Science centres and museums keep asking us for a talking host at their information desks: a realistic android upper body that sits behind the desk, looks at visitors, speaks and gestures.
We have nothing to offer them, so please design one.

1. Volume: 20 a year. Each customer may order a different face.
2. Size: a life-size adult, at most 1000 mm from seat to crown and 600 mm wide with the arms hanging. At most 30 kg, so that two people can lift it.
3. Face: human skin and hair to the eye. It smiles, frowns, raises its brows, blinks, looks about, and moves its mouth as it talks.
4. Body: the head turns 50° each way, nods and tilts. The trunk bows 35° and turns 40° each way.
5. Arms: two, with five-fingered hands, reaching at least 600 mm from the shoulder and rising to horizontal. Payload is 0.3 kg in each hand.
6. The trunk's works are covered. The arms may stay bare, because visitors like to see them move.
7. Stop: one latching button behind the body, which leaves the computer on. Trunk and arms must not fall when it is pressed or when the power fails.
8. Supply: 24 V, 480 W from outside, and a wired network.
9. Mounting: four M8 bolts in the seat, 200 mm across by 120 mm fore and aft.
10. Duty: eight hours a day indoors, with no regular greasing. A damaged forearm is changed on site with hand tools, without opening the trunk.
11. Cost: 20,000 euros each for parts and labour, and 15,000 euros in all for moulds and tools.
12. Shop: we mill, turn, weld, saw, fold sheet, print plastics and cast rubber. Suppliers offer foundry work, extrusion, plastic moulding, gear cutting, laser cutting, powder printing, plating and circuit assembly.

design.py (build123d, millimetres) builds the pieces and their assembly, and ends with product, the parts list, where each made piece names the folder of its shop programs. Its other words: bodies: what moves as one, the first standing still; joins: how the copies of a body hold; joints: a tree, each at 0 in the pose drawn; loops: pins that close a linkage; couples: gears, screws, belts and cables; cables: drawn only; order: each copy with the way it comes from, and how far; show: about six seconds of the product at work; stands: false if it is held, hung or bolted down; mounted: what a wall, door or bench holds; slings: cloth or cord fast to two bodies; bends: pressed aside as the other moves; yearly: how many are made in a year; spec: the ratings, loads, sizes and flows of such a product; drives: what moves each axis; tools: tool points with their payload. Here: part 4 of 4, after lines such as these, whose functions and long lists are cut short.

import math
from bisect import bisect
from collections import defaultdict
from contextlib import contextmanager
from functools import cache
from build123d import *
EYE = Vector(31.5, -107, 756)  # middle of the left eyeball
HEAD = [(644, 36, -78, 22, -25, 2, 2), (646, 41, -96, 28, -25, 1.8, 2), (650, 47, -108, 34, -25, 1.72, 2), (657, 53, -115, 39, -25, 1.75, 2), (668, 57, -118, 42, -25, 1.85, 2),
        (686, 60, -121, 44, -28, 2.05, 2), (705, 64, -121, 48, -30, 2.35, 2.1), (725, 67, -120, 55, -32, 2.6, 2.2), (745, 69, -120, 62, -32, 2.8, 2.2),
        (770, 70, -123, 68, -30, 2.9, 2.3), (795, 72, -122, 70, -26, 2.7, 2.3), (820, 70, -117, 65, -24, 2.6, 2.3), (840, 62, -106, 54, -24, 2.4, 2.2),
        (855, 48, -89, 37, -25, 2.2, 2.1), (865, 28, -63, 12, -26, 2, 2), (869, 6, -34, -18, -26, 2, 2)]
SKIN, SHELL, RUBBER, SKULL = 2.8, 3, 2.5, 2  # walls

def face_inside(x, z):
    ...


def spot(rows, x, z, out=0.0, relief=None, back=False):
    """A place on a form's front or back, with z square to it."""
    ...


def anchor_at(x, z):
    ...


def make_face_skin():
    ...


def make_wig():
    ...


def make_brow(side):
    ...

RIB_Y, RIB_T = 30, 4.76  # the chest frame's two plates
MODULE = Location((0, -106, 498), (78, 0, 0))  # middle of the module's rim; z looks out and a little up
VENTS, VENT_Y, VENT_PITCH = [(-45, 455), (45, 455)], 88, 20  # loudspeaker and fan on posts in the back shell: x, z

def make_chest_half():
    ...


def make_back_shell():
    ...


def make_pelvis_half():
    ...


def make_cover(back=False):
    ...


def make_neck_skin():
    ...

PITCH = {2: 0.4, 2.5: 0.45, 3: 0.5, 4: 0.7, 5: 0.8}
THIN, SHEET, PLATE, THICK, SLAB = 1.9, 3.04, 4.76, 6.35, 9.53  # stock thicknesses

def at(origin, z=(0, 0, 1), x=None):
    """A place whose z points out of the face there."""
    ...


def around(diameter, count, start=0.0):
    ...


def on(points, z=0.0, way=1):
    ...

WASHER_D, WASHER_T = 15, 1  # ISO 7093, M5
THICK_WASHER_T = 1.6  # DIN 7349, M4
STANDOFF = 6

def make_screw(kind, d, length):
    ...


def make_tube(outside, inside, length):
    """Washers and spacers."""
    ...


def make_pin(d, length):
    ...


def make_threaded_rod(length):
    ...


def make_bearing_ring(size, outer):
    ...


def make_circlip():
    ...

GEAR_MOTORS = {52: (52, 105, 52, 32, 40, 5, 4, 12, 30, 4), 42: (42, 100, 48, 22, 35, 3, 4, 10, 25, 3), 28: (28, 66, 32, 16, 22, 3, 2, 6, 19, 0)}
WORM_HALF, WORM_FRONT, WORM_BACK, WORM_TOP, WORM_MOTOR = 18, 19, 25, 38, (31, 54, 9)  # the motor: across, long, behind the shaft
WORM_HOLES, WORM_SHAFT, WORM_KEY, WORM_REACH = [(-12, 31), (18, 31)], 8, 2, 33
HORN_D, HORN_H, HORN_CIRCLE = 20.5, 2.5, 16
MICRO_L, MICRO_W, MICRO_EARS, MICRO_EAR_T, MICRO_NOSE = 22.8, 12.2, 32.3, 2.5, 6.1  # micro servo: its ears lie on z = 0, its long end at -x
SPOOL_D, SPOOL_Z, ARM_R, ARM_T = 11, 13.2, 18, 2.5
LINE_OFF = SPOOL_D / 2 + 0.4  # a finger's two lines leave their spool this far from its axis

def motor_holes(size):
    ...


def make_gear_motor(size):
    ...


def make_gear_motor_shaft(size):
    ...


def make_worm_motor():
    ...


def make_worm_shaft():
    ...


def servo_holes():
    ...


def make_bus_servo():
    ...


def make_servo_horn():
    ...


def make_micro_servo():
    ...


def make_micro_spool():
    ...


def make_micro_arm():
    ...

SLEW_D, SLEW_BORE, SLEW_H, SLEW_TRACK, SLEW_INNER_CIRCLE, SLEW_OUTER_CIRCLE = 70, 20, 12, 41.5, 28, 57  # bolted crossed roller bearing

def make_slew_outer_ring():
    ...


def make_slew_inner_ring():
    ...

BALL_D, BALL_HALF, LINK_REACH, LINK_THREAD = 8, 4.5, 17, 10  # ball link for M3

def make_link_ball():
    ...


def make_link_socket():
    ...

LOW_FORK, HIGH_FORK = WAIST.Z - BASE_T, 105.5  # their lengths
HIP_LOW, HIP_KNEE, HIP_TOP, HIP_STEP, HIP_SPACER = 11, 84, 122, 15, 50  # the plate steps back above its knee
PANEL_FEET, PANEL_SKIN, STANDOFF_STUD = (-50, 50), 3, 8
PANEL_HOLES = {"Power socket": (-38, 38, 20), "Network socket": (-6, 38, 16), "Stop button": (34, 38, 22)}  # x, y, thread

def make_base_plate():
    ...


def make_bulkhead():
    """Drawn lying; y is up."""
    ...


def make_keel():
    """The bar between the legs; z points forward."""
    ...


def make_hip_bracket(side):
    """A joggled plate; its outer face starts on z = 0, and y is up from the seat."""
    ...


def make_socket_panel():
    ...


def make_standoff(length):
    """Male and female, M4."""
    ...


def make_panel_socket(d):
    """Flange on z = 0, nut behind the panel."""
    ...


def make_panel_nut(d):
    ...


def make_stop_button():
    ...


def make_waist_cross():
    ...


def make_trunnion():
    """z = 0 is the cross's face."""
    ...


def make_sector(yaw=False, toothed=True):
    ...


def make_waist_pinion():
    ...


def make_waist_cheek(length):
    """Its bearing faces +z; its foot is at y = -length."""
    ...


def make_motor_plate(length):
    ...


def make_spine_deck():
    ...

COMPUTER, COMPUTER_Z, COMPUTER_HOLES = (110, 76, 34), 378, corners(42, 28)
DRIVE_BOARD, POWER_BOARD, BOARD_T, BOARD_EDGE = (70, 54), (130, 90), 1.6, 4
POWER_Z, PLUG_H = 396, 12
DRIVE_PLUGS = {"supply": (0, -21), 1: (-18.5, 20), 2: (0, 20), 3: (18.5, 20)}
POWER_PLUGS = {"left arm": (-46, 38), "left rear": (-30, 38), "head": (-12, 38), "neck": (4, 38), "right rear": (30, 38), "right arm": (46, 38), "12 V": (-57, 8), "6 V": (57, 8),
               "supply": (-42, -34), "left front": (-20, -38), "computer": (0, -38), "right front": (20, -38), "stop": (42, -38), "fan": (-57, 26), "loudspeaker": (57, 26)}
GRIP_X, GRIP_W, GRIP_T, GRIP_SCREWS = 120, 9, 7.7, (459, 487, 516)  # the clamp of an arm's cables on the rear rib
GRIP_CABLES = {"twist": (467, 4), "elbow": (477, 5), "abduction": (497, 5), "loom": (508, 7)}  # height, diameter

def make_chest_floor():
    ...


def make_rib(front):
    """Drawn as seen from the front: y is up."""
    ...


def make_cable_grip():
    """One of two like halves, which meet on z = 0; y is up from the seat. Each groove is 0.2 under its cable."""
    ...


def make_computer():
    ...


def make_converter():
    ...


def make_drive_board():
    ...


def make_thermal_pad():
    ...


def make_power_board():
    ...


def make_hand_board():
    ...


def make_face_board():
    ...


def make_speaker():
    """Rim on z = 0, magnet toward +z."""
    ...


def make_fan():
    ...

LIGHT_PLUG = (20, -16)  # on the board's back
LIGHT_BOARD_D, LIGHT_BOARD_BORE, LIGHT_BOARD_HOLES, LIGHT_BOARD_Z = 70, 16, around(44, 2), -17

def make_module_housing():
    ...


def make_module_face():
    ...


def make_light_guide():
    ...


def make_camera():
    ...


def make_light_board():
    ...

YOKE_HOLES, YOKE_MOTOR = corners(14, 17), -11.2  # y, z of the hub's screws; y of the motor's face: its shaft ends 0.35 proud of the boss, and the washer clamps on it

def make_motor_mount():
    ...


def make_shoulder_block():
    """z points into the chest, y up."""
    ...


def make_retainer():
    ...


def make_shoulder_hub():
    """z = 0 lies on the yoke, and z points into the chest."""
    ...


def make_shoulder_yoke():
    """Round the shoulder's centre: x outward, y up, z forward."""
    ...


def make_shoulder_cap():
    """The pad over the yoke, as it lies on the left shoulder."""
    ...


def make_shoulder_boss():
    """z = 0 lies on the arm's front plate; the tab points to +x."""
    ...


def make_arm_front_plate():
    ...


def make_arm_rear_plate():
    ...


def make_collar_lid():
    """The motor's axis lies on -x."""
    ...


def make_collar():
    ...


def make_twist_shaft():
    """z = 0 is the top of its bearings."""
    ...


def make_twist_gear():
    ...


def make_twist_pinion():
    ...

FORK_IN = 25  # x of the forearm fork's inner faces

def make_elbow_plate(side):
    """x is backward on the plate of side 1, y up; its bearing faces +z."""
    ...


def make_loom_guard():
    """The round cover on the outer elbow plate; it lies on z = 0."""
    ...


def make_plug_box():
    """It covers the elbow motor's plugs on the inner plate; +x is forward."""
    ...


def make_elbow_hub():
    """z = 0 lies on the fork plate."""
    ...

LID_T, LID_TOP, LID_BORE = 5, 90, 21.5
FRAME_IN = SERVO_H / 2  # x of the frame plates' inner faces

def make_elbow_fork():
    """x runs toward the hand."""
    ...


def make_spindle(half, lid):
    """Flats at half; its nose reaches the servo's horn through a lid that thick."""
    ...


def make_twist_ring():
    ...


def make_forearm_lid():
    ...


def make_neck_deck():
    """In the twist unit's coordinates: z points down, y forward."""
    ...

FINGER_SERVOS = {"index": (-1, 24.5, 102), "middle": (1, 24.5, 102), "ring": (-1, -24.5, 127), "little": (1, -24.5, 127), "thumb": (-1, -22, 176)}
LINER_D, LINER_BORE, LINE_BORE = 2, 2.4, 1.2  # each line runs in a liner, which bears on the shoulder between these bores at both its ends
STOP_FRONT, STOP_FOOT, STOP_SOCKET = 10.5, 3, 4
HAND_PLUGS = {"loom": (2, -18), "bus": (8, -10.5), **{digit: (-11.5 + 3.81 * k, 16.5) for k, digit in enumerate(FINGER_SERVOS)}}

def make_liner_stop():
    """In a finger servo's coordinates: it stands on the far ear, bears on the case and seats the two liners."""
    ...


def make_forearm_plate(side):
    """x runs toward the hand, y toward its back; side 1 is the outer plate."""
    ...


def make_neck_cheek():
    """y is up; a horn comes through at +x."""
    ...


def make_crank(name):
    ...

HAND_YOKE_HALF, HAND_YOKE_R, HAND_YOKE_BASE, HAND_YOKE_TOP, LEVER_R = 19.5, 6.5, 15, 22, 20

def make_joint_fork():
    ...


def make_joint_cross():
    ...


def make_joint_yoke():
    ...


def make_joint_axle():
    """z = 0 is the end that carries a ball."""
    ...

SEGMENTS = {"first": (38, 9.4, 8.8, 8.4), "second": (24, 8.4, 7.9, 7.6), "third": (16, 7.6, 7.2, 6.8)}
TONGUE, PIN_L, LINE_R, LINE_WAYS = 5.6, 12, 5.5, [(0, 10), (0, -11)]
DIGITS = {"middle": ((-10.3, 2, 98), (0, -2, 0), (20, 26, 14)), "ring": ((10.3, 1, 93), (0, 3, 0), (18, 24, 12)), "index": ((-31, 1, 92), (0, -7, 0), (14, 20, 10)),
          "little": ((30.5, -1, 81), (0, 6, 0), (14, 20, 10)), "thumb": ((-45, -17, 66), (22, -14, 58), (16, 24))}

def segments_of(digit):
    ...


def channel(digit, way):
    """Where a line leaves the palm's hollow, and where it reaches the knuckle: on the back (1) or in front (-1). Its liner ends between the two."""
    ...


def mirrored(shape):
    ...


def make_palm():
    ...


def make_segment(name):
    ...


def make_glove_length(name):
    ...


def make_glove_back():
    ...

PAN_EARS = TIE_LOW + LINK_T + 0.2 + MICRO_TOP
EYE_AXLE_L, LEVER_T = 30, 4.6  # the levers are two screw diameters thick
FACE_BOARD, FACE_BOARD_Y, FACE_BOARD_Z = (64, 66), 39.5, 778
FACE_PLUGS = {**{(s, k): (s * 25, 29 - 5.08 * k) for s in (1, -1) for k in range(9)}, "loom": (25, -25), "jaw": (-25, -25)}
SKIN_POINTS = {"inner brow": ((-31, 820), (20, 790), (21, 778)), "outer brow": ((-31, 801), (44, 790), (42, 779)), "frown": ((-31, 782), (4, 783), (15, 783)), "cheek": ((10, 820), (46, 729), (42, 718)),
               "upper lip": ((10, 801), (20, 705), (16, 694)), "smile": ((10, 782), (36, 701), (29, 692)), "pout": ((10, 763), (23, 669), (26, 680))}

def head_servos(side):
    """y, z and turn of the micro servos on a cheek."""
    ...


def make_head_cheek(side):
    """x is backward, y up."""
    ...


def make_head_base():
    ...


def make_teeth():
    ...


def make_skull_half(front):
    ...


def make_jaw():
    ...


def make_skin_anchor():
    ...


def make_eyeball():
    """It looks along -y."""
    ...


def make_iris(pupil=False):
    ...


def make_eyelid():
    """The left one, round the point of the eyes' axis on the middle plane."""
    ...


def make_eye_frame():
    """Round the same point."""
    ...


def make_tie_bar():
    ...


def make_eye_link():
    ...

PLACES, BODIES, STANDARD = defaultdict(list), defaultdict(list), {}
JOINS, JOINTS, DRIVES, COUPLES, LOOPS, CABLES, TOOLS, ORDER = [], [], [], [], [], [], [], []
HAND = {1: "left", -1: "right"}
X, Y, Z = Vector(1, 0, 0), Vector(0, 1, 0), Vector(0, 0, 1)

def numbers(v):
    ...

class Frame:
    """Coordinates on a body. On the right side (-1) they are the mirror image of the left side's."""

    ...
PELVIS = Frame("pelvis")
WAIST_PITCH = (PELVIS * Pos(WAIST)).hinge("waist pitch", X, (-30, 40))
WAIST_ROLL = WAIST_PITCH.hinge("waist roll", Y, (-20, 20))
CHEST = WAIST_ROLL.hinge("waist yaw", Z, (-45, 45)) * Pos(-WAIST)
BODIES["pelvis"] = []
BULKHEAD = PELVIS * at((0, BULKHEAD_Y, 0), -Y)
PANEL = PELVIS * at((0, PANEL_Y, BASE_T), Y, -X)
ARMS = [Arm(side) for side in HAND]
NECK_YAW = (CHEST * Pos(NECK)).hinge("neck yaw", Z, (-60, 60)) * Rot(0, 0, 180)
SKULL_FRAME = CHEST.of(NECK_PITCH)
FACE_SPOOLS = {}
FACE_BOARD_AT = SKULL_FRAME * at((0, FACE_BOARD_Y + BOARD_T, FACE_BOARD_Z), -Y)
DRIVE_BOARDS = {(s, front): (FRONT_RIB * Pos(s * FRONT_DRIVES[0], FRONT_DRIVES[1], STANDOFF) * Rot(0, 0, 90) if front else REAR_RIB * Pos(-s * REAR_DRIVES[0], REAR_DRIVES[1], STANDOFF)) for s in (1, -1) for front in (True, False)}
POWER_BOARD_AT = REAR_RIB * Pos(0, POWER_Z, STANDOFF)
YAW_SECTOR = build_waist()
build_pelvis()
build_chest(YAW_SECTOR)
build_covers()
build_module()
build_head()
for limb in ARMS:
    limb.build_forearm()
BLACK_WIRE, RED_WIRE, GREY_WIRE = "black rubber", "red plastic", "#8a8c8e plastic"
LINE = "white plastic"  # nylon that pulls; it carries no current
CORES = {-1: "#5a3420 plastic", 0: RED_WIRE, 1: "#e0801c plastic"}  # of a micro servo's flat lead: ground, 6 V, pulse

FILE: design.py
def cable(d, finish, *legs):
    """Each leg is a frame and the points that the cable passes on its body."""
    stops = [(frame.body, frame.point(p)) for frame, *points in legs for p in points]
    runs = [(b - a).normalized() for (_, a), (_, b) in zip(stops, stops[1:])]
    ways = [runs[0], *((a + b).normalized() for a, b in zip(runs, runs[1:])), runs[-1]]
    CABLES.append({"d": d, "finish": finish, "through": [[body, numbers(p), numbers(way)] for (body, p), way in zip(stops, ways)]})


def servo_lead(across, *legs):
    for k, finish in CORES.items():
        cable(1, finish, *[(Frame(frame.body), *(frame.point(p) + across * k for p in points)) for frame, *points in legs])


def plug(board_, place):
    return board_, (*place, BOARD_T + PLUG_H)


def power(name):
    return plug(POWER_BOARD_AT, POWER_PLUGS[name])


def bridge(side, front, number):
    return plug(DRIVE_BOARDS[side, front], DRIVE_PLUGS[number])


def wire_body():
    cable(8, BLACK_WIRE, (PELVIS, (38, 80, 43), (46, 52, 45), (74, 20, 54), (108, 2, 86), (117, 12, 132)), (CHEST, (102, 36, 192), (68, 54, 248), (38, 62, 300), (40, 62, 340)), power("supply"))
    cable(4, BLACK_WIRE, (PELVIS, (-34, 62, 43), (-43, 48, 42), (-78, 42, 42), (-116, 40, 70), (-119, 40, 130)), (CHEST, (-98, 44, 200), (-60, 58, 258), (-38, 60, 330)), power("stop"))
    cable(5, GREY_WIRE, (PELVIS, (6, 80, 43), (2, 62, 48), (-18, 55, 72), (-66, 54, 96), (-104, 44, 140)), (CHEST, (-118, 12, 200), (-86, 0, 252), (-68, 0, 296), (-62, -16, 316), (-54, -38, 319), (-46, -52, 327), (-42, -55, 340)))
    cable(6, BLACK_WIRE, (PELVIS, (-88, 0, 101), (-94, 0, 124), (-117, -14, 150), (-113, -42, 178)), (CHEST, (-76, -66, 198), (-46, -74, 230), (-54, -64, 272), (-88, -54, 310), (-98, -56, 350)), bridge(-1, True, 1))
    cable(6, BLACK_WIRE, (CHEST.of(WAIST_ROLL), (25, -68, 223), (50, -66, 222)), (CHEST, (88, -55, 235), (85, -50, 290), (74, -58, 350)), bridge(1, True, 1))
    cable(6, BLACK_WIRE, (CHEST, (73.5, 0, 402.5), (72, -4, 435), (68, -20, 461), (66, -40, 467), (62, -62, 452), (64, -64, 428)), bridge(1, True, 2))
    cable(5, GREY_WIRE, power("computer"), (CHEST, (0, 58, 340), (0, 48, 322), (0, 30, 317), (0, -32, 318), (0, -50, 325), (0, -55, 340)))
    cable(5, BLACK_WIRE, (CHEST, (18, -52, 416), (19, -46, 445), (20, -48, 466)), (CHEST * MODULE, (*LIGHT_PLUG, -46), (*LIGHT_PLUG, LIGHT_BOARD_Z - BOARD_T - 7)))
    cable(3, BLACK_WIRE, (CHEST, (12, -52, 416), (13, -48, 445), (15, -51, 468)), (CHEST * MODULE, (17, -14, -46), (15, -12, -34), (6, -4, -27)))
    for (x, z), name in zip(VENTS, ("loudspeaker", "fan")):
        way = [(x * 1.15, 68, z - 32), (x, 80, z - 32), (x, 83, z - 25)] if x > 0 else [(x * 1.15, 68, z - 32), (x, 74, z - 26), (x, 74, z - 16)]
        for aside_, finish in ((1.25, RED_WIRE), (-1.25, BLACK_WIRE)):
            cable(1.2, finish, (CHEST, *(Vector(p) + X * aside_ for p in [POWER_BOARD_AT.point(power(name)[1]), *way])))
    for side, hand in HAND.items():
        half = Frame(CHEST.body, side=side)
        cable(5, BLACK_WIRE, power("12 V" if side > 0 else "6 V"), (half, (64, 52, 405), (72, 48, 406)))
        cable(6, GREY_WIRE, power(f"{hand} rear"), (half, (36, 58, 450)), bridge(side, False, "supply"))
        cable(6, GREY_WIRE, power(f"{hand} front"), (half, (20, 60, 342), (20, 50, 322), (20, 30, 317), (22, -28, 318), (38, -52, 322), (66, -60, 335), (80, -62, 372)), bridge(side, True, "supply"))
        cable(6, BLACK_WIRE, (half, (33, -25, 496), (36, -42, 495), (54, -55, 484), (76, -60, 462)), bridge(side, True, 3))


def wire_arm(limb):
    half, forearm, side = Frame(CHEST.body, side=limb.side), limb.forearm, limb.side
    outer, inner = (1, 3)[::side]
    grip = lambda name: [(GRIP_X + s * GRIP_W / 2, RIB_Y + RIB_T + GRIP_T, GRIP_CABLES[name][0]) for s in (-1, 1)]
    # Behind the shoulder each motor's lead lies in a loop, which pays out as the arm rises forward and sideways
    cable(5, BLACK_WIRE, bridge(side, False, outer), (half, (84, 52, 506), (102, 43, 501), *grip("abduction"), (143, 41, 497), (159, 41, 497)),
          (limb.shoulder, (-38, 47, -12), (-33, 62, -14), (-33, 84, -15), (-33, 106, -15), (-28, 120, -12), (-16, 126, -6), (-3, 120, 0), (2, 106, 3), (2, YOKE_MOTOR + GEAR_MOTORS[42][1], 3)))
    cable(4, BLACK_WIRE, bridge(side, False, 2), (half, (70, 60, 490), (88, 47, 471), (103, 43, 467), *grip("twist"), (143, 40, 467), (159, 38, 466)),
          (limb.shoulder, (-37, 32, -41), (-28, 45, -43), (-25, 64, -46), (-24, 80, -58), (-24, 83, -78), (-24, 70, -93), (-26, 49, -93), (-29, 35, -80)), (limb.upper, (-52, 21, -57), (-49, 8, -49), (-38, 0, -47)))
    cable(5, GREY_WIRE, bridge(side, False, inner), (half, (58, 64, 492), (84, 52, 481), (102, 43, 477), *grip("elbow"), (143, 41, 478), (159, 41, 477)),
          (limb.shoulder, (-38, 40, -31), (-32, 56, -33), (-32, 77, -38), (-33, 93, -55), (-34, 95, -81), (-35, 78, -103), (-36, 52, -106), (-35, 28, -99)),
          (limb.upper, (-53, 0, -84), (-41, -26, -96), (-32, -40, -122), (-30, -44, -150)),
          (limb.twist, (-42, -38, -176), (-37, -20, -185), (-28, -7, -185), (-11, -2, -185)))
    header = lambda name: (limb.board, (side * HAND_PLUGS[name][0], HAND_PLUGS[name][1], BOARD_T + 9))
    cable(7, BLACK_WIRE, power(f"{limb.hand} arm"), (half, (57, 61, 456), (70, 70, 488), (84, 58, 508), (101, 45, 510), *grip("loom"), (144, 42, 510), (165, 39, 514)), (limb.shoulder, (-24, 45, 22), (0, 59, 26)),
          (limb.upper, (22, 82, 13), (32, 97, -16), (35, 84, -48), (40, 47, -66), (45, 15, -90), (48, 4, -120)), (limb.twist, (42, 8, -146), (37, 10, -166), (36, 12, -200), (42, 18, -230), (47, 15, -258)),
          (limb.elbow, (50, -20, 14), (49, -4, 40), (39, 27, 58)),
          (forearm, (15, 45, 82), (4, 42, 114), (0, 36, 145)), header("loom"))
    cable(2.5, BLACK_WIRE, header("bus"), (forearm, (-6, 30, 160), (6, 26, 140), (8, 17, 128)))
    cable(2.5, BLACK_WIRE, (forearm, (3, -17, 152), (5, -24, 156), (6, -24, 167), (6, -14.3, 174)))
    cable(2.5, BLACK_WIRE, (forearm, (0, -17, 134), (0, -24, 127), (0, -26, 114)))
    for digit, (s, y, z) in FINGER_SERVOS.items():
        start = (s * 7, y, z + MICRO_L - MICRO_NOSE)
        way = [(s * 8, 29, 135), (s * 9, 33, 180)] if y > 0 else [(2 + s * 2, -21, max(z + 28, 185)), (2 + s * 2, -16, 211), (2 + s * 2, 0, 213), (2 + s * 2, 22, 213), (2 + s * 2, 29, 209)]
        servo_lead(forearm.way(X), (forearm, start, *([(2, -25, z + 22)] if digit == "ring" else []), *way), header(digit))
        for back in (1, -1):
            finger_line(limb, digit, back)

# From each liner stop to the wrist, in a bow that pays out as the hand bends: x, y, z on the forearm. Then where the pair lies in the palm's bore, in degrees from +x.
LINER_RUNS = {"index": ([(-30, 32, 138), (-21, 47, 172), (-12, 48, 206), (-6, 30, 235)], 210), "middle": ([(30, 32, 138), (21, 47, 172), (12, 48, 206), (6, 30, 235)], 330),
              "ring": ([(-31, -33, 163), (-21, -47, 188), (-8, -46, 214), (-1, -28, 236)], 270), "little": ([(37, -33, 157), (27, -46, 182), (12, -44, 212), (5, -27, 236)], 30),
              "thumb": ([(-32, -29, 206), (-25, -39, 220), (-14, -38, 233), (-7, -27, 243)], 150)}
LINER_CIRCLE = 4.4


def finger_line(limb, digit, back):
    """The line that straightens a digit (1) or bends it (-1). Its liner of coiled steel, 2 x 1, keeps its length across the wrist."""
    s, y, z = FINGER_SERVOS[digit]
    (run, turn), hole, (start, shoulder, end) = LINER_RUNS[digit], LINE_WAYS[y < 0][1], channel(digit, back)
    spool, mouth = Vector(s * (FRAME_IN + THIN + SPOOL_Z), y + back * LINE_OFF, z), MICRO_L - MICRO_NOSE
    u, v = around(LINER_CIRCLE, 1, turn + 30 * s * back)[0]
    bow = [Vector(p) + Y * back * (3 if k == 0 else 0.6 * LINER_D) for k, p in enumerate(run)]
    liner = [(limb.forearm, spool + Z * (mouth - STOP_SOCKET), spool + Z * mouth, *bow), (limb.palm, (u, 1.45 * hole + v, 8), (u, hole + v, HAND_YOKE_TOP), (u, hole + v, 31), (u, hole + v, 39), start + (start - end) * 0.15, start, (start + shoulder) / 2, shoulder)]
    cable(LINER_D, BLACK_WIRE, *liner)
    legs = [(limb.forearm.of(limb.spools[digit][0]), spool), *liner, (limb.palm, end)]
    for link, name, curl in zip(limb.segments[digit], segments_of(digit), DIGITS[digit][2]):
        length, before = SEGMENTS[name][:2]
        legs += [(link * Rot(-curl / 2, 0, 0), (0, back * LINE_R, 0)), (link, (0, back * LINE_R, before), (0, back * LINE_R, length - (2 if name == "third" else 6)))]
    cable(0.8, LINE, *legs)


# From each rear spool on toward its patch of skin: x, y, z.
SKIN_RUNS = {"cheek": [(44, -62, 790), (50, -76, 752)], "upper lip": [(45, -58, 770), (43, -76, 728), (26, -92, 704)], "smile": [(45, -54, 755), (42, -72, 712)], "pout": [(44, -46, 738), (41, -66, 696), (31, -78, 673)]}


def wire_head():
    head, neck = SKULL_FRAME, CHEST.of(NECK_YAW)
    cable(6, BLACK_WIRE, power("head"), (CHEST, (4, 56, 465), (0, 52, 515), (0, 42, 546)), (neck, (-14, 27, 578), (-10, 24, 612), (10, 21, 644)), (head, (14, 6, 677), (17, 10, 691), (22, 26, 708), (27, 28, 733)), plug(FACE_BOARD_AT, FACE_PLUGS["loom"]))
    cable(2.5, BLACK_WIRE, power("neck"), (CHEST, (-4, 50, 470), (-3, 44, 497), (-1, 34, 505), (0, 19.3, 505)))
    cable(2.5, BLACK_WIRE, (CHEST, (3, 19.3, 508), (4, 34, 508), (5, 43, 520), (8, 38, 545)), (neck, (16, 26, 572), (8, 24, 594), (4, 12.8, 600)))
    cable(2.5, BLACK_WIRE, (neck, (-17, -10, 602), (-23, -13, 602), (-25, -21, 602), (-22, -28, 602), (-17, -31, 602)))
    cable(2.5, BLACK_WIRE, plug(FACE_BOARD_AT, FACE_PLUGS["jaw"]), (head, (-24, 27, 764), (-18, 27.5, 771), (-9, 26, 767), (-5, 23, 744), (-3, 15.3, 732)))
    servo_lead(Z, (Frame("eye tilt"), (0, EYE.Y + ARM_R + MICRO_L - MICRO_NOSE, EYE.Z + PAN_EARS + 12)), (head, (0, -62, 802), (0, -40, 792), (-1, 17, 780), (-7, 25, 772), (-17, 27.5, 767), (-25, 31, 766)))
    for side in HAND:
        half = Frame(head.body, side=side)
        for k, (y, z, turn) in enumerate(head_servos(side)):
            x, height = FACE_PLUGS[side, k][0] * side, FACE_BOARD_Z + FACE_PLUGS[side, k][1]
            start = y + (MICRO_L - MICRO_NOSE if turn else MICRO_NOSE)
            gap = [(1, start + 3, z + 7 * (turn > 0)), (0, start + 22, max(z, 752)), (1, 17, max(z, 765))] if y < 0 else []
            servo_lead(Z, (half, (5, start, z), *gap, (7, 25, (max(z, 765) + height) / 2), (17, 27.5, height), (x, 31, height)))
        for point, ((y, z), eyelet, patch) in SKIN_POINTS.items():
            eyelet, patch, spool_x = spot(HEAD, *eyelet, 0.2 - SKIN, face_inside).position, anchor_at(*patch).position, FRAME_IN + THIN + SPOOL_Z
            run = [(spool_x + 1, -31, z - 9.5), *SKIN_RUNS[point]] if point in SKIN_RUNS else [(spool_x, y - 9, z - SPOOL_D / 2 - 0.3), (spool_x - 4, -62, max(z - 7, 783))]
            cable(0.6, LINE, (half.of(FACE_SPOOLS[side, point]), (spool_x, y, z - SPOOL_D / 2 - 0.3)), (half, *run, eyelet + Y * 14, eyelet + Y * 4, eyelet + Y * 0.8, eyelet + (patch - eyelet) * 0.2, patch))


wire_body()
wire_head()
for limb in ARMS:
    wire_arm(limb)

FINGERS = [digit for digit in DIGITS if digit != "thumb"]
REST = {axis["joint"]: 0 for axis in DRIVES}


def expression(*points):
    """Draws these points of the skin on both sides, and lets the others go."""
    return {f"{hand} {point}": 60 * (point in points) for hand in HAND.values() for point in SKIN_POINTS}


GESTURES = [
    (1.3, {"neck yaw": -25, "neck pitch": -8, "eye pan": -14, "waist yaw": -14, "right shoulder pitch": 62, "right abduction": 22, "right arm twist": -45, "right elbow": 16, "right wrist flexion": -20,
           **expression("inner brow", "outer brow"), **{f"right {digit}": -12 for digit in FINGERS}}),
    (0.6, {"right arm twist": -15, "right wrist deviation": 22, "jaw": 8, "neck roll": 8, "left eyelid": 42, "right eyelid": 42, **expression("smile", "cheek", "upper lip")}),
    (0.6, {"right arm twist": -50, "right wrist deviation": -16, "jaw": 1, "left eyelid": 0, "right eyelid": 0}),
    (1.6, {"neck yaw": 35, "neck roll": -5, "eye pan": 15, "eye tilt": 8, "jaw": 7, "waist yaw": 20, "waist roll": 5, "right shoulder pitch": 25, "right abduction": 5, "right arm twist": -20, "right elbow": 0,
           "right forearm twist": -95, "right wrist deviation": 0, "right wrist flexion": 0, "left shoulder pitch": 70, "left abduction": 15, "left arm twist": -35, "left elbow": -68, "left forearm twist": -45,
           "left wrist flexion": 12, "left wrist deviation": 10, "left index": -12, "left middle": 60, "left ring": 62, "left little": 64, "left thumb": 15, **expression("frown", "pout")}),
    (1.2, {"waist pitch": 12, "waist yaw": 0, "waist roll": 0, "neck yaw": 0, "neck roll": 0, "neck pitch": 14, "eye pan": 0, "eye tilt": 0, "jaw": 0, "left shoulder pitch": 30, "left abduction": 0, "left arm twist": -10,
           "left elbow": -10, **expression("smile"), **{f"left {digit}": 0 for digit in DIGITS}}),
    (1, REST),
]
SHOW = [{"move": REST | {joint: v for _, move in GESTURES[:k + 1] for joint, v in move.items()}, "light": True, "seconds": seconds} for k, (seconds, _) in enumerate(GESTURES)]


# ------------------------------------------------------------------ the pieces
ALUMINIUM, SHEET_ALUMINIUM = "aluminium 6061-T6", "aluminium 5052-H32"
BLACK, BRIGHT, GREY, FLESH = "#1b1b1d anodised aluminium", "aluminium", "#77787b paint", "#c48d72 plastic"
MADE = {
    (ALUMINIUM, BLACK): "Base plate, Bulkhead, Socket panel, Left shoulder yoke, Right shoulder yoke, Shoulder hub, Arm front plate, Arm rear plate, Twist shaft, Left elbow plate, Right elbow plate, Twist ring",
    (ALUMINIUM, "#55585a anodised aluminium"): "Shoulder boss, Collar",
    (ALUMINIUM, BRIGHT): "Keel, Waist cross, Lower waist cheek, Upper waist cheek, Lower motor plate, Upper motor plate, Spine deck, Chest floor, Front rib, Rear rib, Motor mount, Shoulder block, Retainer, Collar lid, Elbow hub, Elbow fork, "
                         "Forearm spindle, Neck spindle, Forearm lid, Neck deck, Inner forearm plate, Outer forearm plate, Neck cheek, Wrist crank, Neck crank, Joint fork, Joint yoke, Left head cheek, Right head cheek",
    (SHEET_ALUMINIUM, BRIGHT): "Left hip bracket, Right hip bracket",
    ("steel C45", "blackened steel"): "Trunnion, Tilt sector, Yaw sector, Twist gear",
    ("alloy steel 42CrMo4", "blackened steel"): "Waist pinion, Twist pinion",
    ("stainless steel 303", "stainless steel"): "Joint axle",
    ("phosphor bronze", "bronze"): "Joint cross",
    ("PA12", GREY): "Left chest shell, Right chest shell, Back shell",
    ("PA12", "#48494b paint"): "Left pelvis shell, Right pelvis shell, Left shoulder cap, Right shoulder cap",
    ("PA12", "black plastic"): "Cable grip, Loom guard, Plug box, Liner stop, Module housing, Module face",
    ("PA12", "white plastic"): "Left palm, Right palm, First finger segment, Second finger segment, Third finger segment, Head base, Face skull, Skull cap, Jaw, Eye frame, Tie bar, Eye link",
    ("resin", "#ece6dc plastic"): "Eyeball, Teeth",
    ("resin", FLESH): "Left eyelid, Right eyelid",
    ("resin", "#3cf0a0 plastic"): "Light guide",
    ("silicone", FLESH): "Face skin, Neck skin",
    ("rubber", "#2c2d30 plastic"): "Belly cover, Back cover",
    ("FR4", "green plastic"): "Drive board, Power board, Hand board, Face board, Light board",
}


def threads(places, d, depth, male=False, pitch=None):
    return [{"male": male, "d": d, "pitch": pitch or PITCH[d], "from": numbers(p.position), "to": numbers((p * Pos(0, 0, -depth)).position)} for p in places]


def unit(name, **parts):
    """The pieces of one bought unit: finish, grams and, if it has them, threads."""
    return {piece.replace("_", " "): {"bought": name, "finish": finish, "grams": grams, **({"threads": more[0]} if more else {})} for piece, (finish, grams, *more) in parts.items()}


def bought_pieces():
    dark, steel, pieces = "black plastic", "steel", {name: {"bought": code} for name, code in STANDARD.items()}
    for size, name, grams, shaft in ((52, "24 V 80 W, 150:1, 15 N m, with multi-turn absolute encoder and spring brake that holds 20 N m at the gearbox's shaft", 1010, 40), (42, "24 V 45 W, 200:1, 13 N m, with multi-turn absolute encoder and spring brake that holds 15 N m at the gearbox's shaft", 620, 20), (28, "24 V 12 W, 139:1, 2.2 N m, with multi-turn absolute encoder", 185, 6)):
        thread, length = GEAR_MOTORS[size][5], GEAR_MOTORS[size][8]
        pieces |= unit(f"planetary gear motor {size} mm, {name}", **{f"Gear_motor_{size}": (BLACK, grams, threads(on(motor_holes(size)), thread, 2 * thread + 2)),
                                                                   f"Gear_motor_{size}_shaft": (steel, shaft, *[threads(on([(0, 0)], length), 4, 10)] * (size == 42))})
    pieces |= unit("self-locking worm gear motor 24 V 25 W, 6 N m, double shaft, with multi-turn absolute encoder", Worm_gear_motor_shaft=(steel, 70),
                   Worm_gear_motor=(BLACK, 330, threads([at((s * WORM_HALF, y, z), s * X) for s in (1, -1) for y, z in WORM_HOLES], 4, 8)))
    pieces |= unit("bus servo 12 V, 353:1, 4.1 N m stall, absolute encoder", Bus_servo=(dark, 78, threads(servo_holes(), 2.5, 5)), Bus_servo_horn=(BRIGHT, 4, threads(on(around(HORN_CIRCLE, 4, 45), HORN_H), 2, 2.4)))
    pieces |= unit("micro servo 6 V, 180 deg, metal gears, 0.18 N m stall, with spool or arm", Micro_servo=(dark, 12.7), Micro_servo_spool=("white plastic", 0.8), Micro_servo_arm=("white plastic", 0.5))
    pieces |= unit("bolted crossed roller bearing 20 x 70 x 12, static 8.35 kN", Yaw_bearing_outer_ring=(steel, 205), Yaw_bearing_inner_ring=(steel, 85, threads(on(around(SLEW_INNER_CIRCLE, 6), SLEW_H), 3, SLEW_H)))
    pieces |= unit("thin section bearing 30 x 42 x 7, radial, 2.9 kN", Bearing_6806_outer_ring=(steel, 13), Bearing_6806_inner_ring=(steel, 12))
    pieces |= unit("thin section bearing 50 x 65 x 7, radial, 6.1 kN", Bearing_6810_outer_ring=(steel, 28), Bearing_6810_inner_ring=(steel, 24))
    pieces |= {f"Bearing {size} {part} ring": {"bought": f"BEARING {size}"} for size in ("6001", "6803") for part in ("outer", "inner")}
    pieces |= unit("ball link M3, 8 mm ball", Ball_link_ball=(steel, 1.7), Ball_link_socket=(BRIGHT, 0.9, threads([at(X * LINK_REACH, X)], 3, LINK_THREAD - 1)))
    pieces["Pin 4x10"] = {"bought": "ISO2338 4x10"}
    for length in (PIN_L, EYE_AXLE_L):
        pieces |= unit(f"centre-grooved pin ISO 8742 2 x {length}, steel", **{f"Grooved_pin_2x{length}": (steel, length / 40)})
    pieces["Circlip"] = {"bought": "shaft circlip DIN 471 30 x 1.5, groove 28.6 x 1.6", "material": "spring steel", "finish": "blackened spring steel", "grams": 3.2, "flexible": True}
    pieces |= unit("large or penny washer ISO7093 M5, 15 x 1, zinc steel", Washer_M5=("zinc steel", 1.2)) | unit("thick washer DIN7349 M4, 12 x 1.6, zinc steel", Washer_M4=("zinc steel", 1.2))
    for size, bore, outside, length in (("M2.5", 2.7, 5, 3), ("M3", 3.2, 6, STANDOFF)):
        pieces[f"Spacer {size}x{length}"] = {"bought": f"round spacer {size} x {length}, bore {bore}, outside {outside}, nylon", "finish": "white plastic", "grams": 0.1}
    pieces |= unit("round spacer M2 x 6, bore 2.2, outside 4, brass", Spacer_M2x6=("brass", 0.4))
    for length in (HIP_SPACER, HIP_SPACER + HIP_STEP):
        pieces |= unit(f"male-female hexagon standoff M4 x {length} + 8, 7 across flats, steel", **{f"Standoff_M4x{length}": ("blackened steel", length / 3, threads([Pos()], 4, STANDOFF_STUD, True) + threads([Pos(0, 0, length)], 4, 10))})
    for (piece, (_, _, d)), name, finish, grams in zip(PANEL_HOLES.items(), ("panel power socket M20, 2 pins, 48 V 30 A", "panel network socket M12 X-coded, M16 thread", "latching stop button M22, 38 mm mushroom head, 1 NC, 24 V 3 A"),
                                                       (steel, steel, "red plastic"), (28, 20, 50)):
        pieces |= unit(name, **{piece: (finish, grams, threads([Pos()], d, 10, True, 1))}) | unit(f"panel nut M{d} x 1", **{f"Panel_nut_M{d}": (steel, 4, threads([Pos(0, 0, 3)], d, 3, False, 1))})
    pieces |= unit("fanless computer 24 V 25 W, with CAN, USB, audio and network ports", Computer=(BRIGHT, 380, threads(on(COMPUTER_HOLES, 0, -1), 3, 8)))
    pieces |= unit("step-down converter 24 V to 12 V, 10 A, current limited", Converter_12_V=(BRIGHT, 75)) | unit("step-down converter 24 V to 6 V, 10 A, current limited", Converter_6_V=(BRIGHT, 75))
    pieces["Thermal pad"] = {"bought": "soft thermal pad 56 x 20 x 6.35, 6 W/mK, silicone-free, insulating, one face self-adhesive", "finish": "#8a8c8e plastic", "material": "rubber", "grams": 22}
    pieces |= unit("loudspeaker 50 x 20, 8 ohm, 3 W", Loudspeaker=(dark, 45)) | unit("fan 50 x 10, 24 V 1.5 W", Fan=(dark, 18)) | unit("USB camera module 5 V, M12 lens", Camera=("#16202e plastic", 9))
    pieces |= unit("acrylic iris button 11.5 mm for artificial eyes", Iris=("#5a5c50 plastic", 0.2), Pupil=(dark, 0.05))
    for name, finish, material, grams in (("Wig", "#1d1714 plastic", "fabric", 70), ("Left eyebrow", "#33261f plastic", "fabric", 0.3), ("Right eyebrow", "#33261f plastic", "fabric", 0.3)):
        pieces[name] = {"bought": f"lace {name.lower()}, short dark hair", "finish": finish, "material": material, "grams": grams}
    pieces["Skin anchor"] = {"bought": "polyester mesh patch 6 x 0.4, with a thread loop", "finish": "white plastic", "material": "fabric", "grams": 0.01}
    for name, grams in (("Left glove", 9), ("Right glove", 9), *((f"Glove {segment} length", 0.5) for segment in SEGMENTS)):
        pieces[name] = {"bought": "white cotton glove, size 9", "finish": "#ecebee plastic", "material": "fabric", "grams": grams}
    return pieces


def copies(name, piece):
    return [place * piece for place in PLACES[name]]


if __name__ == "__main__":
    assembly = Compound(children=[
        *copies("Waist cross", make_waist_cross()),  # Waist cross
        *copies("Trunnion", make_trunnion()),  # Trunnion
        *copies("Tilt sector", make_sector()),  # Tilt sector
        *copies("Upper motor plate", make_motor_plate(HIGH_FORK)),  # Upper motor plate
        *copies("Waist pinion", make_waist_pinion()),  # Waist pinion
        *copies("Upper waist cheek", make_waist_cheek(HIGH_FORK)),  # Upper waist cheek
        *copies("Spine deck", make_spine_deck()),  # Spine deck
        *copies("Yaw sector", make_sector(yaw=True)),  # Yaw sector
        *copies("Lower motor plate", make_motor_plate(LOW_FORK)),  # Lower motor plate
        *copies("Lower waist cheek", make_waist_cheek(LOW_FORK)),  # Lower waist cheek
        *copies("Base plate", make_base_plate()),  # Base plate
        *copies("Bulkhead", make_bulkhead()),  # Bulkhead
        *copies("Keel", make_keel()),  # Keel
        *copies("Socket panel", make_socket_panel()),  # Socket panel
        *copies("Left pelvis shell", make_pelvis_half()),  # Left pelvis shell
        *copies("Left hip bracket", make_hip_bracket(1)),  # Left hip bracket
        *copies("Right pelvis shell", mirrored(make_pelvis_half())),  # Right pelvis shell
        *copies("Right hip bracket", make_hip_bracket(-1)),  # Right hip bracket
        *copies("Chest floor", make_chest_floor()),  # Chest floor
        *copies("Rear rib", make_rib(front=False)),  # Rear rib
        *copies("Drive board", make_drive_board()),  # Drive board
        *copies("Power board", make_power_board()),  # Power board
        *copies("Cable grip", make_cable_grip()),  # Cable grip
        *copies("Left shoulder yoke", make_shoulder_yoke()),  # Left shoulder yoke
        *copies("Shoulder hub", make_shoulder_hub()),  # Shoulder hub
        *copies("Arm front plate", make_arm_front_plate()),  # Arm front plate
        *copies("Shoulder boss", make_shoulder_boss()),  # Shoulder boss
        *copies("Arm rear plate", make_arm_rear_plate()),  # Arm rear plate
        *copies("Collar lid", make_collar_lid()),  # Collar lid
        *copies("Twist pinion", make_twist_pinion()),  # Twist pinion
        *copies("Collar", make_collar()),  # Collar
        *copies("Retainer", make_retainer()),  # Retainer
        *copies("Twist shaft", make_twist_shaft()),  # Twist shaft
        *copies("Twist gear", make_twist_gear()),  # Twist gear
        *copies("Left elbow plate", make_elbow_plate(1)),  # Left elbow plate
        *copies("Elbow fork", make_elbow_fork()),  # Elbow fork
        *copies("Elbow hub", make_elbow_hub()),  # Elbow hub
        *copies("Right elbow plate", make_elbow_plate(-1)),  # Right elbow plate
        *copies("Loom guard", make_loom_guard()),  # Loom guard
        *copies("Plug box", make_plug_box()),  # Plug box
        *copies("Left shoulder cap", make_shoulder_cap()),  # Left shoulder cap
        *copies("Shoulder block", make_shoulder_block()),  # Shoulder block
        *copies("Motor mount", make_motor_mount()),  # Motor mount
        *copies("Right shoulder yoke", mirrored(make_shoulder_yoke())),  # Right shoulder yoke
        *copies("Right shoulder cap", mirrored(make_shoulder_cap())),  # Right shoulder cap
        *copies("Twist ring", make_twist_ring()),  # Twist ring
        *copies("Neck spindle", make_spindle(FRAME_IN, SLAB)),  # Neck spindle
        *copies("Neck deck", make_neck_deck()),  # Neck deck
        *copies("Neck cheek", make_neck_cheek()),  # Neck cheek
        *copies("Joint fork", make_joint_fork()),  # Joint fork
        *copies("Joint cross", make_joint_cross()),  # Joint cross
        *copies("Joint yoke", make_joint_yoke()),  # Joint yoke
        *copies("Joint axle", make_joint_axle()),  # Joint axle
        *copies("Neck crank", make_crank("Neck crank")),  # Neck crank
        *copies("Front rib", make_rib(front=True)),  # Front rib
        *copies("Back shell", make_back_shell()),  # Back shell
        *copies("Left chest shell", make_chest_half()),  # Left chest shell
        *copies("Right chest shell", mirrored(make_chest_half())),  # Right chest shell
        *copies("Belly cover", make_cover()),  # Belly cover
        *copies("Back cover", make_cover(back=True)),  # Back cover
        *copies("Neck skin", make_neck_skin()),  # Neck skin
        *copies("Module housing", make_module_housing()),  # Module housing
        *copies("Module face", make_module_face()),  # Module face
        *copies("Light guide", make_light_guide()),  # Light guide
        *copies("Light board", make_light_board()),  # Light board
        *copies("Head base", make_head_base()),  # Head base
        *copies("Left head cheek", make_head_cheek(1)),  # Left head cheek
        *copies("Right head cheek", make_head_cheek(-1)),  # Right head cheek
        *copies("Eye frame", make_eye_frame()),  # Eye frame
        *copies("Eyeball", make_eyeball()),  # Eyeball
        *copies("Left eyelid", make_eyelid()),  # Left eyelid
        *copies("Eye link", make_eye_link()),  # Eye link
        *copies("Right eyelid", mirrored(make_eyelid())),  # Right eyelid
        *copies("Tie bar", make_tie_bar()),  # Tie bar
        *copies("Face board", make_face_board()),  # Face board
        *copies("Jaw", make_jaw()),  # Jaw
        *copies("Teeth", make_teeth()),  # Teeth
        *copies("Face skull", make_skull_half(front=True)),  # Face skull
        *copies("Skull cap", make_skull_half(front=False)),  # Skull cap
        *copies("Face skin", make_face_skin()),  # Face skin
        *copies("Forearm spindle", make_spindle(FORK_IN, LID_T)),  # Forearm spindle
        *copies("Forearm lid", make_forearm_lid()),  # Forearm lid
        *copies("Inner forearm plate", make_forearm_plate(-1)),  # Inner forearm plate
        *copies("Outer forearm plate", make_forearm_plate(1)),  # Outer forearm plate
        *copies("Liner stop", make_liner_stop()),  # Liner stop
        *copies("Wrist crank", make_crank("Wrist crank")),  # Wrist crank
        *copies("Hand board", make_hand_board()),  # Hand board
        *copies("Left palm", make_palm()),  # Left palm
        *copies("First finger segment", make_segment("first")),  # First finger segment
        *copies("Second finger segment", make_segment("second")),  # Second finger segment
        *copies("Third finger segment", make_segment("third")),  # Third finger segment
        *copies("Right palm", mirrored(make_palm())),  # Right palm
        *copies("Gear motor 52", make_gear_motor(52)),  # Gear motor 52
        *copies("Gear motor 52 shaft", make_gear_motor_shaft(52)),  # Gear motor 52 shaft
        *copies("Bearing 6001 outer ring", make_bearing_ring("6001", outer=True)),  # Bearing 6001 outer ring
        *copies("Bearing 6001 inner ring", make_bearing_ring("6001", outer=False)),  # Bearing 6001 inner ring
        *copies("Yaw bearing outer ring", make_slew_outer_ring()),  # Yaw bearing outer ring
        *copies("Yaw bearing inner ring", make_slew_inner_ring()),  # Yaw bearing inner ring
        *copies("Power socket", make_panel_socket(20)),  # Power socket
        *copies("Panel nut M20", make_panel_nut(20)),  # Panel nut M20
        *copies("Network socket", make_panel_socket(16)),  # Network socket
        *copies("Panel nut M16", make_panel_nut(16)),  # Panel nut M16
        *copies("Stop button", make_stop_button()),  # Stop button
        *copies("Panel nut M22", make_panel_nut(22)),  # Panel nut M22
        *copies("Standoff M4x50", make_standoff(50)),  # Standoff M4x50
        *copies("Standoff M4x65", make_standoff(65)),  # Standoff M4x65
        *copies("Spacer M3x6", make_tube(6, 3.2, STANDOFF)),  # Spacer M3x6
        *copies("Thermal pad", make_thermal_pad()),  # Thermal pad
        *copies("Converter 12 V", make_converter()),  # Converter 12 V
        *copies("Converter 6 V", make_converter()),  # Converter 6 V
        *copies("Gear motor 42", make_gear_motor(42)),  # Gear motor 42
        *copies("Gear motor 42 shaft", make_gear_motor_shaft(42)),  # Gear motor 42 shaft
        *copies("Bearing 6803 outer ring", make_bearing_ring("6803", outer=True)),  # Bearing 6803 outer ring
        *copies("Bearing 6803 inner ring", make_bearing_ring("6803", outer=False)),  # Bearing 6803 inner ring
        *copies("Washer M4", make_tube(12, 4.3, THICK_WASHER_T)),  # Washer M4
        *copies("Bearing 6810 outer ring", make_bearing_ring("6810", outer=True)),  # Bearing 6810 outer ring
        *copies("Bearing 6810 inner ring", make_bearing_ring("6810", outer=False)),  # Bearing 6810 inner ring
        *copies("Gear motor 28", make_gear_motor(28)),  # Gear motor 28
        *copies("Gear motor 28 shaft", make_gear_motor_shaft(28)),  # Gear motor 28 shaft
        *copies("Bearing 6806 outer ring", make_bearing_ring("6806", outer=True)),  # Bearing 6806 outer ring
        *copies("Bearing 6806 inner ring", make_bearing_ring("6806", outer=False)),  # Bearing 6806 inner ring
        *copies("Worm gear motor", make_worm_motor()),  # Worm gear motor
        *copies("Worm gear motor shaft", make_worm_shaft()),  # Worm gear motor shaft
        *copies("Circlip", make_circlip()),  # Circlip
        *copies("Bus servo", make_bus_servo()),  # Bus servo
        *copies("Bus servo horn", make_servo_horn()),  # Bus servo horn
        *copies("Pin 4x10", make_pin(4, 10)),  # Pin 4x10
        *copies("Ball link socket", make_link_socket()),  # Ball link socket
        *copies("Ball link ball", make_link_ball()),  # Ball link ball
        *copies("Computer", make_computer()),  # Computer
        *copies("Loudspeaker", make_speaker()),  # Loudspeaker
        *copies("Fan", make_fan()),  # Fan
        *copies("Washer M5", make_tube(WASHER_D, 5.3, WASHER_T)),  # Washer M5
        *copies("Camera", make_camera()),  # Camera
        *copies("Micro servo", make_micro_servo()),  # Micro servo
        *copies("Micro servo spool", make_micro_spool()),  # Micro servo spool
        *copies("Micro servo arm", make_micro_arm()),  # Micro servo arm
        *copies("Grooved pin 2x30", make_pin(2, EYE_AXLE_L)),  # Grooved pin 2x30
        *copies("Iris", make_iris()),  # Iris
        *copies("Pupil", make_iris(pupil=True)),  # Pupil
        *copies("Grooved pin 2x12", make_pin(2, PIN_L)),  # Grooved pin 2x12
        *copies("Spacer M2x6", make_tube(4, 2.2, STANDOFF)),  # Spacer M2x6
        *copies("Skin anchor", make_skin_anchor()),  # Skin anchor
        *copies("Wig", make_wig()),  # Wig
        *copies("Left eyebrow", make_brow(1)),  # Left eyebrow
        *copies("Right eyebrow", make_brow(-1)),  # Right eyebrow
        *copies("Spacer M2.5x3", make_tube(5, 2.7, 3)),  # Spacer M2.5x3
        *copies("Left glove", make_glove_back()),  # Left glove
        *copies("Glove first length", make_glove_length("first")),  # Glove first length
        *copies("Glove second length", make_glove_length("second")),  # Glove second length
        *copies("Glove third length", make_glove_length("third")),  # Glove third length
        *copies("Right glove", mirrored(make_glove_back())),  # Right glove
        *copies("Button screw M2.5x6", make_screw("button", 2.5, 6)),  # Button screw M2.5x6
        *copies("Button screw M2.5x8", make_screw("button", 2.5, 8)),  # Button screw M2.5x8
        *copies("Button screw M3x6", make_screw("button", 3, 6)),  # Button screw M3x6
        *copies("Button screw M3x8", make_screw("button", 3, 8)),  # Button screw M3x8
        *copies("Button screw M3x10", make_screw("button", 3, 10)),  # Button screw M3x10
        *copies("Button screw M3x12", make_screw("button", 3, 12)),  # Button screw M3x12
        *copies("Button screw M4x8", make_screw("button", 4, 8)),  # Button screw M4x8
        *copies("Button screw M4x10", make_screw("button", 4, 10)),  # Button screw M4x10
        *copies("Button screw M4x12", make_screw("button", 4, 12)),  # Button screw M4x12
        *copies("Button screw M5x10", make_screw("button", 5, 10)),  # Button screw M5x10
        *copies("Countersunk screw M3x10", make_screw("countersunk", 3, 10)),  # Countersunk screw M3x10
        *copies("Countersunk screw M3x12", make_screw("countersunk", 3, 12)),  # Countersunk screw M3x12
        *copies("Countersunk screw M4x12", make_screw("countersunk", 4, 12)),  # Countersunk screw M4x12
        *copies("Countersunk screw M5x12", make_screw("countersunk", 5, 12)),  # Countersunk screw M5x12
        *copies("Countersunk screw M5x16", make_screw("countersunk", 5, 16)),  # Countersunk screw M5x16
        *copies("Rod M3x50", make_threaded_rod(50)),  # Rod M3x50
        *copies("Rod M3x52", make_threaded_rod(52)),  # Rod M3x52
        *copies("Rod M3x54", make_threaded_rod(54)),  # Rod M3x54
        *copies("Rod M3x79", make_threaded_rod(79)),  # Rod M3x79
        *copies("Screw M2x5", make_screw("cap", 2, 5)),  # Screw M2x5
        *copies("Screw M2x6", make_screw("cap", 2, 6)),  # Screw M2x6
        *copies("Screw M2x8", make_screw("cap", 2, 8)),  # Screw M2x8
        *copies("Screw M2x12", make_screw("cap", 2, 12)),  # Screw M2x12
        *copies("Screw M2x16", make_screw("cap", 2, 16)),  # Screw M2x16
        *copies("Screw M2.5x10", make_screw("cap", 2.5, 10)),  # Screw M2.5x10
        *copies("Screw M2.5x12", make_screw("cap", 2.5, 12)),  # Screw M2.5x12
        *copies("Screw M3x8", make_screw("cap", 3, 8)),  # Screw M3x8
        *copies("Screw M3x10", make_screw("cap", 3, 10)),  # Screw M3x10
        *copies("Screw M3x12", make_screw("cap", 3, 12)),  # Screw M3x12
        *copies("Screw M3x16", make_screw("cap", 3, 16)),  # Screw M3x16
        *copies("Screw M3x20", make_screw("cap", 3, 20)),  # Screw M3x20
        *copies("Screw M3x25", make_screw("cap", 3, 25)),  # Screw M3x25
        *copies("Screw M4x8", make_screw("cap", 4, 8)),  # Screw M4x8
        *copies("Screw M4x10", make_screw("cap", 4, 10)),  # Screw M4x10
        *copies("Screw M4x12", make_screw("cap", 4, 12)),  # Screw M4x12
        *copies("Screw M4x16", make_screw("cap", 4, 16)),  # Screw M4x16
        *copies("Screw M4x40", make_screw("cap", 4, 40)),  # Screw M4x40
        *copies("Screw M5x12", make_screw("cap", 5, 12)),  # Screw M5x12
        *copies("Screw M5x16", make_screw("cap", 5, 16)),  # Screw M5x16
        *copies("Screw M5x20", make_screw("cap", 5, 20)),  # Screw M5x20
        *copies("Set screw M3x3", make_screw("set", 3, 3)),  # Set screw M3x3
        *copies("Set screw M4x5", make_screw("set", 4, 5)),  # Set screw M4x5
        *copies("Tapping screw 2.2x6.5", make_screw("tapping", 2.2, 6.5)),  # Tapping screw 2.2x6.5
        *copies("Tapping screw 2.2x9.5", make_screw("tapping", 2.2, 9.5)),  # Tapping screw 2.2x9.5
        *copies("Tapping screw 2.9x9.5", make_screw("tapping", 2.9, 9.5)),  # Tapping screw 2.9x9.5
        *copies("Tapping screw 2.9x13", make_screw("tapping", 2.9, 13)),  # Tapping screw 2.9x13
        *copies("Tapping screw 2.9x16", make_screw("tapping", 2.9, 16)),  # Tapping screw 2.9x16
        *copies("Tapping screw 4.8x13", make_screw("tapping", 4.8, 13)),  # Tapping screw 4.8x13
    ])

product = {
    "name": "Seated android upper body",
    "yearly": 20,
    "pieces": {name: {"folder": name.lower().replace(" ", "_"), "material": material, "finish": finish} for (material, finish), names in MADE.items() for name in names.split(", ")} | bought_pieces(),
    "bodies": dict(BODIES),
    "joins": JOINS,  # machine screws go in with a medium thread locker
    "joints": JOINTS,
    "drives": DRIVES,
    "couples": COUPLES,
    "loops": LOOPS,
    "tools": TOOLS,
    "slings": [["Belly cover-1", PELVIS.body, CHEST.body], ["Back cover-1", PELVIS.body, CHEST.body]],
    "bends": [["Face skin-1", "Jaw-1"]],
    # Rails. An outside supply gives 24 V 20 A to the power socket, and an 8 mm cable takes it to the power board and its 25 A fuse.
    #   Standby, 24 V 3 A, always on: computer, fan, stop relay's coil, the drive boards' controllers, and 5 V 1 A for the loudspeaker's amplifier.
    #   Motors, 24 V 20 A, through the 30 A stop relay: each drive board behind 15 A, each converter behind 10 A.
    #   12 V 10 A from its converter: ten bus servos, each 0.6 A at rated torque and 1.8 A at stall.
    #   6 V 10 A from its converter: 28 micro servos, each 0.2 A at rated torque and 0.5 A at stall. Both converters shut off on a short.
    #   5 V 0.5 A from the computer's USB: the light board with its LEDs and microphones (5 mm cable), and the camera (3 mm cable).
    # The stop button (4 mm cable) lies in the relay's coil: pressed, it cuts the motors' rail and both converters, and the spring brakes close.
    # The controller keeps the motors' sum within the supply's 20 A; absolute encoders spare a homing run after a stop.
    # Each drive board (6 mm cable with CAN, on a plug of ten pins; the motors' have eight) has three channels: a bridge of 10 A, a brake output and an encoder input on one plug and one cable.
    #   Left front: waist roll, waist yaw, left shoulder pitch. Right front: waist pitch, a spare, right shoulder pitch. These motors take 4.5 A, 9 A at peak.
    #   Each rear board: its arm's abduction (2.5 A, with brake), arm twist (0.7 A) and elbow (1.5 A, self-locking).
    # The leads across the waist and each arm's loom lie in bows, long enough for the ends of all ranges together.
    # Each arm's 7 mm loom brings 12 V, 6 V and the servo bus to its hand board: five finger servos by their leads, and a chain of three bus servos.
    # The 6 mm head loom does so for the face board: eighteen servos of eyes, lids and skin, and the jaw's bus servo. The neck's three are chained from the power board.
    # Servos have their drivers and position sensors inside. Fan and loudspeaker have a red and a black lead each; a 5 mm cable joins the network socket to the computer.
    "cables": CABLES,
    "order": ORDER,
    "show": SHOW,
    "stands": False,
    "mounted": ["Base plate-1"],
    "spec": {"grams": 24000, "volts": 24, "watts": 480},  # the mass is an estimate
}
